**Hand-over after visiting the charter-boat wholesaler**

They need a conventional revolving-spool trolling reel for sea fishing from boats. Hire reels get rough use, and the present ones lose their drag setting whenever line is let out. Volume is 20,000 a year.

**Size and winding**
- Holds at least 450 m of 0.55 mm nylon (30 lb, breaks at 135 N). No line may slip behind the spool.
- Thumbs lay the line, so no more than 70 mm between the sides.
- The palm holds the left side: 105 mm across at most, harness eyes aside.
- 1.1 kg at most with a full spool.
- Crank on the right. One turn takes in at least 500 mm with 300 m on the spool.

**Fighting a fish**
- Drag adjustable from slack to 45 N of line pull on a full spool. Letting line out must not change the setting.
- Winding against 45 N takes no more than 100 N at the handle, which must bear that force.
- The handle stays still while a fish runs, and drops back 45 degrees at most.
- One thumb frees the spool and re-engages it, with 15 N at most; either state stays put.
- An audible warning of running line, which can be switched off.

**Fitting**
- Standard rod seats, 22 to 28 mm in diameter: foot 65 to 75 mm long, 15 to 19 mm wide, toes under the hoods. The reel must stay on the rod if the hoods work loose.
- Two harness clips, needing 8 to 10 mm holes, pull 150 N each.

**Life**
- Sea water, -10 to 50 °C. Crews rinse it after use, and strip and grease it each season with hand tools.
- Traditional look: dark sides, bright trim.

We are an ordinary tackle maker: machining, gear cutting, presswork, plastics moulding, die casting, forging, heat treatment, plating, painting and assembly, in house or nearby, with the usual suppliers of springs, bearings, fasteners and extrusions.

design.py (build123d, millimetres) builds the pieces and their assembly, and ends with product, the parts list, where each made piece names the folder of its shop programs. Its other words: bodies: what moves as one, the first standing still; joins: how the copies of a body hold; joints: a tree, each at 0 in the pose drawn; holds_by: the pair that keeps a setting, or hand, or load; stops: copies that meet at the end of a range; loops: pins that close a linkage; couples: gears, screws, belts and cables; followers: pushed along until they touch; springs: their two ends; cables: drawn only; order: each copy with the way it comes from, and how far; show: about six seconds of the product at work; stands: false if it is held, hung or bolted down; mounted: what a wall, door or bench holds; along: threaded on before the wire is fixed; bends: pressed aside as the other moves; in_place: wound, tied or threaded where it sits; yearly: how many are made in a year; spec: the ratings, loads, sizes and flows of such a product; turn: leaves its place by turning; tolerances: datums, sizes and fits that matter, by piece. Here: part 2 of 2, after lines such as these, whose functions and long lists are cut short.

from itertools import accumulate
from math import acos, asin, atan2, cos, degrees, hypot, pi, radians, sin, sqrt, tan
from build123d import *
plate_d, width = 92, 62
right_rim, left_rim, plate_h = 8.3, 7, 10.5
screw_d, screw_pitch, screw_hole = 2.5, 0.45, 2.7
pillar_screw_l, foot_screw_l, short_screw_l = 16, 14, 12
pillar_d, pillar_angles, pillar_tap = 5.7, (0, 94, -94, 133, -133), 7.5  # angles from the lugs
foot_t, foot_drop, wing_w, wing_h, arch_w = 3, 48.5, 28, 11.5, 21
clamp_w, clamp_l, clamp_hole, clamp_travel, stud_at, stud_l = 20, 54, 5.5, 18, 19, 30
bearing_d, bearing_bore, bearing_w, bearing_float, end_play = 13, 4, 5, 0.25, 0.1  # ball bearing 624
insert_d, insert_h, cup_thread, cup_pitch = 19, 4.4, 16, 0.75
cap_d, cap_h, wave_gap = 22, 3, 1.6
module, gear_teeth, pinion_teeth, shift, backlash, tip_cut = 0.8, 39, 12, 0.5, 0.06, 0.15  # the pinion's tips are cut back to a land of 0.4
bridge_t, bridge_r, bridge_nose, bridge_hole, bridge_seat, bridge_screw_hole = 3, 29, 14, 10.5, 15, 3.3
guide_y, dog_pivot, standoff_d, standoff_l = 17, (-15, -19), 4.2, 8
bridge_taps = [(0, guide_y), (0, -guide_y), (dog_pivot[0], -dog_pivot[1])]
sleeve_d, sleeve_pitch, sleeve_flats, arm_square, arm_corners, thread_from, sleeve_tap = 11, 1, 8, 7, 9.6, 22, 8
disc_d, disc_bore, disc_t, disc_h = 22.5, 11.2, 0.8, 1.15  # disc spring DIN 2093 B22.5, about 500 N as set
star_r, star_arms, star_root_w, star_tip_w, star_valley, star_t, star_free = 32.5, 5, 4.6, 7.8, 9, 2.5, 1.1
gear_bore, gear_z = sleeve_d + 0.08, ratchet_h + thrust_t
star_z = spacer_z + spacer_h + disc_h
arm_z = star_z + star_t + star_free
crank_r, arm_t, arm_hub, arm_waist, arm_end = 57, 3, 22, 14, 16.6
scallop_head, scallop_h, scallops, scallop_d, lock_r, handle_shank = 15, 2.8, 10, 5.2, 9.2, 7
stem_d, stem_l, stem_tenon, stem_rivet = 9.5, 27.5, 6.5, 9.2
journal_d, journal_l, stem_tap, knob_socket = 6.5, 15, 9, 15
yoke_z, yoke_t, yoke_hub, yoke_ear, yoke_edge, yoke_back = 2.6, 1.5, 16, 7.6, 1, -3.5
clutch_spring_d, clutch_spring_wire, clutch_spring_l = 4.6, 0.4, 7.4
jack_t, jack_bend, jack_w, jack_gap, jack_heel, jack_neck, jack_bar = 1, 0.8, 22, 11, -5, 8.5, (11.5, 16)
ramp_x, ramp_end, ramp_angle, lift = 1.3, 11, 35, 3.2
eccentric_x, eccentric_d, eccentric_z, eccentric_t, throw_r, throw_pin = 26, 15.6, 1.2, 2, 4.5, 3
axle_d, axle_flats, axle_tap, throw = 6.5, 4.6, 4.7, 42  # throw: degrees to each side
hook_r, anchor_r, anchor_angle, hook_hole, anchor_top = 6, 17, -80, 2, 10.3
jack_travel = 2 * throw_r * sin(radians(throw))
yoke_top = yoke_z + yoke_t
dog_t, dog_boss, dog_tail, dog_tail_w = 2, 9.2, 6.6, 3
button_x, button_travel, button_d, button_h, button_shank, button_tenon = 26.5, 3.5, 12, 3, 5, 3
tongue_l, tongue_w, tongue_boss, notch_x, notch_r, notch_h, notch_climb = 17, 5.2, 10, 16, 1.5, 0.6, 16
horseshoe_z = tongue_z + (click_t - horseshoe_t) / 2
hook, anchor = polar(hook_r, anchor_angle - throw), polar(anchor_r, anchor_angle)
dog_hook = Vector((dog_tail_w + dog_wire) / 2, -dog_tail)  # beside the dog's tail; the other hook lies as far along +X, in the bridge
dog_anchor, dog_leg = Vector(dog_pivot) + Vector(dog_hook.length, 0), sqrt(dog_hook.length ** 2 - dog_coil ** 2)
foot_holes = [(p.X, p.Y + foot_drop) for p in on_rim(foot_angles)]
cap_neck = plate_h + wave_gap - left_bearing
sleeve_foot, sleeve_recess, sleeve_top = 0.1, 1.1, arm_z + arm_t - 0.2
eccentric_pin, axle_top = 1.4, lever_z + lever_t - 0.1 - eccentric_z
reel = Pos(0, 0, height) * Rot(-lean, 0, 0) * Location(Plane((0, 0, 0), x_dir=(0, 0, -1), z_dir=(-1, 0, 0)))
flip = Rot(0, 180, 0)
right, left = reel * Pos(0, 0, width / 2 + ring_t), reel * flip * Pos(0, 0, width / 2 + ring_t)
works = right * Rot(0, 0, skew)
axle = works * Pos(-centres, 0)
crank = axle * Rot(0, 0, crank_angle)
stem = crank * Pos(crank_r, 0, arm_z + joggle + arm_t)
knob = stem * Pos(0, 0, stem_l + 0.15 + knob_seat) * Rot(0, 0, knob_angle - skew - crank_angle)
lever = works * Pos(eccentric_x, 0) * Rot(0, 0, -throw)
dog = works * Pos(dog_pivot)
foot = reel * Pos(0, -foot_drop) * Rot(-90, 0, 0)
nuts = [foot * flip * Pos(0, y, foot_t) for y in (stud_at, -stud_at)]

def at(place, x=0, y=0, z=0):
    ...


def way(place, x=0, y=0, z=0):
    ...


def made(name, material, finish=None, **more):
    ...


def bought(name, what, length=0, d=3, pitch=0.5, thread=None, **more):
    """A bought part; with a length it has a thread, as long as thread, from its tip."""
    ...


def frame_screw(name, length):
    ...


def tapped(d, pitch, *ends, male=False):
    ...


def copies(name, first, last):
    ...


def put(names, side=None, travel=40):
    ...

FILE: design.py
def group(name, *steps):
    return {"group": name, "steps": list(steps)}


def hinge(name, on, place, z=0, kind="hinge", **more):
    return {"name": name, "type": kind, "on": on, "moves": name, "at": at(place, z=z), "axis": way(place, z=1), **more}


sheet_brass, bar_brass, stainless, phenolic, nylon = "brass C260", "brass C360", "stainless steel 304", "#2a1414 plastic", "#e9ebdc plastic"
R, L = way(reel, z=1), way(reel, z=-1)  # toward the crank, and away from it
nut_open, nut_off = 360 * clamp_travel / 0.8, 360 * (stud_l - 2 * foot_t + 0.5) / 0.8
product = {
    "name": "Star-drag trolling reel",
    "yearly": 20000,

    "pieces": {
        **made("Right plate", "bakelite", phenolic), **made("Left plate", "bakelite", phenolic),
        **made("Inner ring", sheet_brass, "chrome"), **made("Outer ring", sheet_brass, "chrome"), **made("Harness lug", sheet_brass, "chrome"),
        **made("Pillar", bar_brass, "chrome", threads=tapped(screw_d, screw_pitch, *[(0, 0, s * z) for s in (1, -1) for z in (width / 2, width / 2 - pillar_tap)])),
        **made("Foot", sheet_brass, "chrome", threads=tapped(screw_d, screw_pitch, *[(x, s * y, z) for x, z in foot_holes for s in (1, -1) for y in (width / 2, width / 2 - foot_t)])),
        **made("Rod clamp", sheet_brass, "chrome"),
        **made("Bearing insert", bar_brass, threads=tapped(cup_thread, cup_pitch, (0, 0, 0), (0, 0, insert_h))),
        **made("Bearing cup", bar_brass, "chrome"),
        **made("Bearing cap", bar_brass, "chrome", threads=tapped(cup_thread, cup_pitch, (0, 0, 0), (0, 0, cap_neck - 1.5 * cup_pitch), male=True)),
        **made("Spool", "aluminium 6061-T6"), **made("Spindle", "stainless steel 316"),
        **made("Click ratchet", stainless), **made("Click tongue", stainless), **made("Click button", sheet_brass, "chrome", set=True),
        **made("Click spring", "stainless spring steel 301", flexible=True),
        **made("Bridge", sheet_brass, threads=tapped(3, 0.5, *[(*p, z) for p in bridge_taps for z in (0, bridge_t)])),
        **made("Post", stainless, set=True),
        **made("Gear sleeve", bar_brass, threads=tapped(sleeve_d, sleeve_pitch, (0, 0, thread_from), (0, 0, arm_z), male=True) + tapped(5, 0.8, (0, 0, sleeve_top), (0, 0, sleeve_top - sleeve_tap))),
        # Gears, pinion bore, post and drag are packed with marine grease
        **made("Main gear", "stainless steel 420"), **made("Pinion", "stainless steel 420"),
        **made("Keyed washer", stainless), **made("Eared washer", stainless), **made("Spacer", bar_brass, "chrome"),
        **made("Star", sheet_brass, "chrome", threads=tapped(sleeve_d, sleeve_pitch, (0, 0, 0), (0, 0, star_t))),
        **made("Crank arm", sheet_brass, "chrome", threads=tapped(2.5, 0.45, (lock_r, 0, 0), (lock_r, 0, arm_t))),
        **made("Handle screw", bar_brass, "chrome", threads=tapped(5, 0.8, (0, 0, -1.2), (0, 0, -handle_shank), male=True)),
        **made("Stem", sheet_brass, "chrome", set=True, threads=tapped(4, 0.7, (0, 0, stem_l + journal_l), (0, 0, stem_l + journal_l - stem_tap))),
        **made("Knob", "bakelite", "#101412 plastic"), **made("Knob cap", "bakelite", "#101412 plastic"),
        **made("Yoke", sheet_brass), **made("Jack", sheet_brass), **made("Dog", stainless),
        **made("Eccentric", bar_brass, threads=tapped(3, 0.5, (0, 0, axle_top), (0, 0, axle_top - axle_tap))),
        **made("Lever", sheet_brass, "chrome"), **made("Lever knob", sheet_brass, "chrome", set=True),
        **made("Clutch spring", stainless), **made("Dog spring", "stainless spring steel 301"), **made("Eccentric spring", "stainless spring steel 301"),
        **frame_screw("Pillar screw", pillar_screw_l), **frame_screw("Foot screw", foot_screw_l), **frame_screw("Short foot screw", short_screw_l),
        **bought("Guide screw", "slotted pan-head screw M3x18, part-threaded, A4", 18, thread=4), **bought("Bridge screw", "slotted pan-head screw M3x18, A4", 18),
        **bought("Dog standoff", "STANDOFF M3x8"), **bought("Clamp stud", "STUD M5x30"), **bought("Sleeve pin", "ISO2338 2x6"),
        **bought("Clamp nut", "knurled thumb nut, high type, DIN 466 M5, A4", threads=tapped(5, 0.8, (0, 0, 0), (0, 0, 11.5))),
        **bought("Click screw", "TAPPING 2.2x6.5"), **bought("Lock screw, thread lock", "ISO7045 M2.5x3"), **bought("Knob screw, thread lock", "ISO7045 M4x8"),
        **bought("Lever screw, thread lock", "truss-head screw M3x4, A4", 4),
        **bought("Bearing outer ring", "shielded ball bearing 624, 4x13x5", material="stainless steel 420"),
        **bought("Bearing inner ring", "shielded ball bearing 624, 4x13x5", material="stainless steel 420"),
        **bought("Wave washer", "wave spring for a 21 bore and a 16 shaft, free height 3, 53 N at 1.6"),
        **bought("Inner disc spring", "disc spring DIN 2093 B22.5, 22.5x11.2x0.8, free height 1.45", material="stainless spring steel 301"),
        **bought("Outer disc spring", "disc spring DIN 2093 B22.5, 22.5x11.2x0.8, free height 1.45", material="stainless spring steel 301"),
        **bought("Friction washer", "woven carbon-fibre drag washer 22.5x11.4x0.8, 250 C", material="carbon fibre", finish="black plastic", grams=0.3),
        **bought("Thrust washer", "woven carbon-fibre drag washer 20x11.4x0.8, 250 C", material="carbon fibre", finish="black plastic", grams=0.2),
        **bought("Line", "nylon monofilament line 0.55 mm, 30 lb, 330 m", material="PA6", finish=nylon, grams=90)},
    "bodies": {
        "frame": ["Foot-1"],
        # Washers, disc springs and spacer are free to slide along the sleeve, and the carbon washers to turn on either face
        "crank": ["Gear sleeve-1", "Sleeve pin-1", "Keyed washer-1", "Keyed washer-2", "Inner disc spring-1", "Outer disc spring-1", "Spacer-1", "Crank arm-1", "Handle screw-1",
                  "Lock screw, thread lock-1", "Stem-1", "Knob screw, thread lock-1"],
        "gear": ["Main gear-1", "Eared washer-1", "Thrust washer-1", *copies("Friction washer", 1, 3)],
        "star": ["Star-1"], "knob": ["Knob-1", "Knob cap-1", "Knob cap-2"], "pinion": ["Pinion-1"], "yoke": ["Yoke-1"], "jack": ["Jack-1"], "dog": ["Dog-1"],
        "spool": ["Spool-1", "Spindle-1", "Line-1", "Click ratchet-1", *copies("Bearing inner ring", 1, 2)],
        "lever": ["Eccentric-1", "Lever-1", "Lever knob-1", "Lever screw, thread lock-1"],
        "cap": ["Bearing cap-1", "Bearing outer ring-2"], "clicker": ["Click button-1", "Click tongue-1"],
        "clamp": ["Rod clamp-1"], "nut 1": ["Clamp nut-1"], "nut 2": ["Clamp nut-2"]},
    # The bearings are a light push in their cups, where the spindle's shoulders keep them; studs and standoff clinch themselves in
    "joins": [["Bearing cup-1", "Right plate-1", "glue"], ["Bearing insert-1", "Left plate-1", "overmould"],
              ["Bearing outer ring-1", "Bearing cup-1", "press"], ["Bearing outer ring-2", "Bearing cap-1", "press"],
              ["Spindle-1", "Spool-1", "press"], ["Click ratchet-1", "Spindle-1", "press"], ["Line-1", "Spool-1", "linked"],
              ["Post-1", "Bridge-1", "stake"], ["Stem-1", "Crank arm-1", "stake"], ["Lever knob-1", "Lever-1", "stake"], ["Click button-1", "Click tongue-1", "stake"],
              ["Dog standoff-1", "Bridge-1", "press"], ["Clamp stud-1", "Foot-1", "press"], ["Clamp stud-2", "Foot-1", "press"],
              ["Sleeve pin-1", "Gear sleeve-1", "press"], ["Knob cap-1", "Knob-1", "glue"], ["Knob cap-2", "Knob-1", "glue"]],

    "joints": [
        # "gear" is winding, with crank and main gear as one; "crank" is their slip on each other, the drag.
        # It is the sleeve that runs on the post and the gear that runs on the sleeve, and the dog lets the sleeve turn one way only
        hinge("gear", "frame", axle, gear_z + 1),
        hinge("crank", "gear", axle, gear_z + 1, holds_by=["Friction washer-3", "Keyed washer-2"]),
        # From slack against the arm to both disc springs flat, 850 N. The two share the travel, and the spacer moves half of it
        hinge("star", "crank", axle, star_z + 1, "screw", pitch=sleeve_pitch, range=[-720 * (disc_h - disc_t) / sleeve_pitch, 360 * star_free / sleeve_pitch], holds_by=["Outer disc spring-1", "Star-1"]),
        hinge("knob", "crank", stem, stem_l + 7, holds_by="hand"),
        hinge("spool", "frame", reel),
        # Turned further, it unscrews altogether and takes its bearing with it
        hinge("cap", "frame", left, plate_h - 2, "screw", pitch=cup_pitch, range=[-360 * end_play / cup_pitch, 360], holds_by=["Wave washer-1", "Bearing cap-1"]),
        hinge("lever", "frame", lever, 8, range=[0, 2 * throw], holds_by=["Eccentric spring-1", "Eccentric-1"]),
        {"name": "jack", "type": "slide", "on": "frame", "moves": "jack", "at": at(works, 10, 0, jack_t / 2), "axis": way(works, x=-1), "range": [0, jack_travel]},
        hinge("yoke", "frame", works, yoke_z, "slide", range=[0, lift]),
        hinge("pinion", "yoke", works, 7),
        hinge("dog", "frame", dog, 1, range=[0, 12]),
        # The tongue swings as far to the other side when the spool turns the other way
        {"name": "clicker", "type": "turn-slide", "on": "frame", "moves": "clicker", "at": at(left, button_x, 0, 7), "axis": way(left, x=-1), "about": R,
         "range": {"slide": [0, button_travel], "turn": [0, 14]}, "holds_by": ["Click spring-1", "Click tongue-1"]},
        *[hinge(f"nut {k}", "frame", place, 3, "screw", pitch=0.8, range=[0, nut_off], comes_out=True, holds_by=[f"Clamp nut-{k}", "Rod clamp-1"]) for k, place in enumerate(nuts, 1)],
        hinge("clamp", "frame", foot * flip, 1, "slide", range=[0, clamp_travel], after={"nut 1": nut_open, "nut 2": nut_open}, holds_by="hand")],
    "stops": [{"joint": "lever", "at": a, "between": ["Lever knob-1", "Outer ring-1"]} for a in (0, 2 * throw)]
             + [{"joint": "star", "at": 360 * star_free / sleeve_pitch, "between": ["Star-1", "Crank arm-1"]}],
    "loops": [{"between": ["jack", "lever"], "type": "slot", "at": at(lever, 0, throw_r, jack_t / 2), "axis": R, "along": way(works, y=1)}],
    # The second couple is the clutch, a slot over two flats, which parts when the yoke has lifted 2.5; then the spool runs free
    "couples": [{"follows": "pinion", "drive": "gear", "ratio": -gear_teeth / pinion_teeth, "between": ["Pinion-1", "Main gear-1"]},
                {"follows": "spool", "drive": "pinion", "ratio": 1, "between": ["Spindle-1", "Pinion-1"]}],
    # The click spring centres the tongue from both sides, and doesn't press it on the ratchet
    "followers": [{"joint": "yoke", "between": ["Yoke-1", "Jack-1"], "toward": -1}, {"joint": "dog", "between": ["Dog-1", "Gear sleeve-1"], "toward": -1},
                  {"joint": "clicker.turn", "between": ["Click tongue-1", "Click ratchet-1"], "toward": -1}],
    "bends": [["Click spring-1", "Click tongue-1"]],
    # The hairpin's hooks swivel in their holes, and come 2.2 closer at dead centre. The click spring bends in its own plane:
    # its root is screwed to the plate, and the tongue slides between its two tips
    "springs": [*[{"copy": f"Clutch spring-{k}", "from": ["yoke", at(works, 0, y, yoke_top)], "to": ["frame", at(works, 0, y, yoke_top + clutch_spring_l)]}
                  for k, y in ((1, guide_y), (2, -guide_y))],
                {"copy": "Dog spring-1", "from": ["frame", at(works, dog_anchor.X, dog_anchor.Y, -bridge_t / 2)], "to": ["dog", at(dog, dog_hook.X, dog_hook.Y, dog_t / 2)]},
                {"copy": "Eccentric spring-1", "from": ["lever", at(works, eccentric_x + hook.X, hook.Y, eccentric_z + eccentric_t / 2)],
                 "to": ["frame", at(works, eccentric_x + anchor.X, anchor.Y, anchor_top - 1)]},
                {"copy": "Click spring-1", "from": ["frame", at(left, notch_x, -tongue_w / 2, horseshoe_z + 0.4)], "to": ["clicker", at(left, notch_x, tongue_w / 2, horseshoe_z + 0.4)]},
                {"copy": "Wave washer-1", "from": ["frame", at(left, z=plate_h)], "to": ["cap", at(left, z=plate_h + wave_gap)]},
                {"copy": "Outer disc spring-1", "from": ["crank", at(axle, z=star_z - disc_h)], "to": ["star", at(axle, z=star_z)]}],
    "cables": [{"d": 0.55, "finish": nylon, "through": [["frame", at(reel, 19, 21.5, -5), way(reel, 0.75, -0.66)], ["frame", at(reel, 43.5, 0, 0.3), way(reel, 0.75, -0.66)]]}],
    # The left plate is moulded round its insert, and the spacer centres the bridge before its screws are drawn tight
    "order": [
        group("left side", put("Bearing insert-1"), put("Left plate-1", R), put("Click tongue-1", R), put("Click button-1", L), put("Click spring-1", R),
              put(copies("Click screw", 1, 2), R), put("Outer ring-2", L), put("Harness lug-2", R), put("Inner ring-2", R)),
        group("foot", put("Foot-1"), put(copies("Clamp stud", 1, 2), way(foot, z=1)), put("Rod clamp-1", way(foot, z=-1)), put(copies("Clamp nut", 1, 2), way(foot, z=-1))),
        group("spool", put("Spool-1"), put("Spindle-1", R, 90), put("Click ratchet-1", L)),
        group("bridge", put("Bridge-1"), put("Post-1", R), put("Dog standoff-1", L), put("Gear sleeve-1", R), put("Sleeve pin-1", way(crank, x=1)), put("Dog-1", R), put("Dog spring-1", R),
              *[put(name, R) for name in ("Thrust washer-1", "Main gear-1", "Friction washer-1", "Keyed washer-1", "Friction washer-2", "Eared washer-1",
                                          "Friction washer-3", "Keyed washer-2", "Inner disc spring-1", "Spacer-1")]),
        group("clutch", put("Pinion-1"), put("Yoke-1", way(works, x=1))),
        group("lever", put("Lever-1"), put("Lever knob-1", L)),
        group("cup", put("Bearing cup-1"), put(["Bearing outer ring-1", "Bearing inner ring-1"], L)),
        group("right side", put("Right plate-1"), put("@cup", L), put("Outer ring-1", R), put("Eccentric spring-1", L), put("Eccentric-1", L),
              put(copies("Clutch spring", 1, 2), L), put("@clutch", L), put("Jack-1", L), put("@bridge", L),
              put(copies("Guide screw", 1, 2) + copies("Bridge screw", 1, 2), R), put("Harness lug-1", L), put("Inner ring-1", L)),
        group("cap", put("Bearing cap-1"), put("Wave washer-1", R), put(["Bearing outer ring-2", "Bearing inner ring-2"], R)),
        group("handle", put("Crank arm-1"), put("Stem-1", R), put("Knob-1", R), put("Knob screw, thread lock-1", R),
              put("Knob cap-1", way(knob, x=1)), put("Knob cap-2", way(knob, x=-1))),
        put("@left side"), put(copies("Pillar", 1, 5), R), put(copies("Pillar screw", 6, 10), L), put("@foot", R), put(copies("Short foot screw", 1, 2), L),
        put("@spool", R, 100), put("@right side", R), put(copies("Pillar screw", 1, 5) + copies("Foot screw", 1, 2), R), put("@cap", L),
        *[put(name, R) for name in ("@lever", "Lever screw, thread lock-1", "Outer disc spring-1", "Star-1", "@handle", "Handle screw-1", "Lock screw, thread lock-1")],
        {"put": ["Line-1"], "in_place": "wound"}],
    "show": [{"move": {"gear": -720}, "seconds": 2.5, "steady": True}, {"move": {"lever": 2 * throw}, "seconds": 0.6}, {"move": {"lever": 0}, "seconds": 0.6},
             {"move": {"star": 90, "clicker.slide": button_travel}, "seconds": 0.7}, {"move": {"gear": -360, "crank": -360}, "seconds": 1.5, "steady": True}],
    "spec": {"use": "outdoor, wet, sea water", "celsius": [-10, 50], "grams": 940,
             "work": [{"drive": "lever", "by": "finger", "out": "yoke", "travel": lift}],
             "loads": [{"joint": "gear", "newton_metres": 5}, {"on": "Knob-1", "newtons": 100, "way": way(crank, y=-1)}, {"on": "Spool-1", "newtons": 135, "way": way(reel, x=1)},
                       {"on": "Harness lug-1", "newtons": 150, "way": way(reel, y=1)}]},
    "tolerances": {name: {"features": [{"at": [bearing_d / 2 - 0.004, 0, bearing_w / 2], "size": "JS7"}]} for name in ("Bearing cup", "Bearing cap")},
    "stands": False, "mounted": ["Foot-1"]}
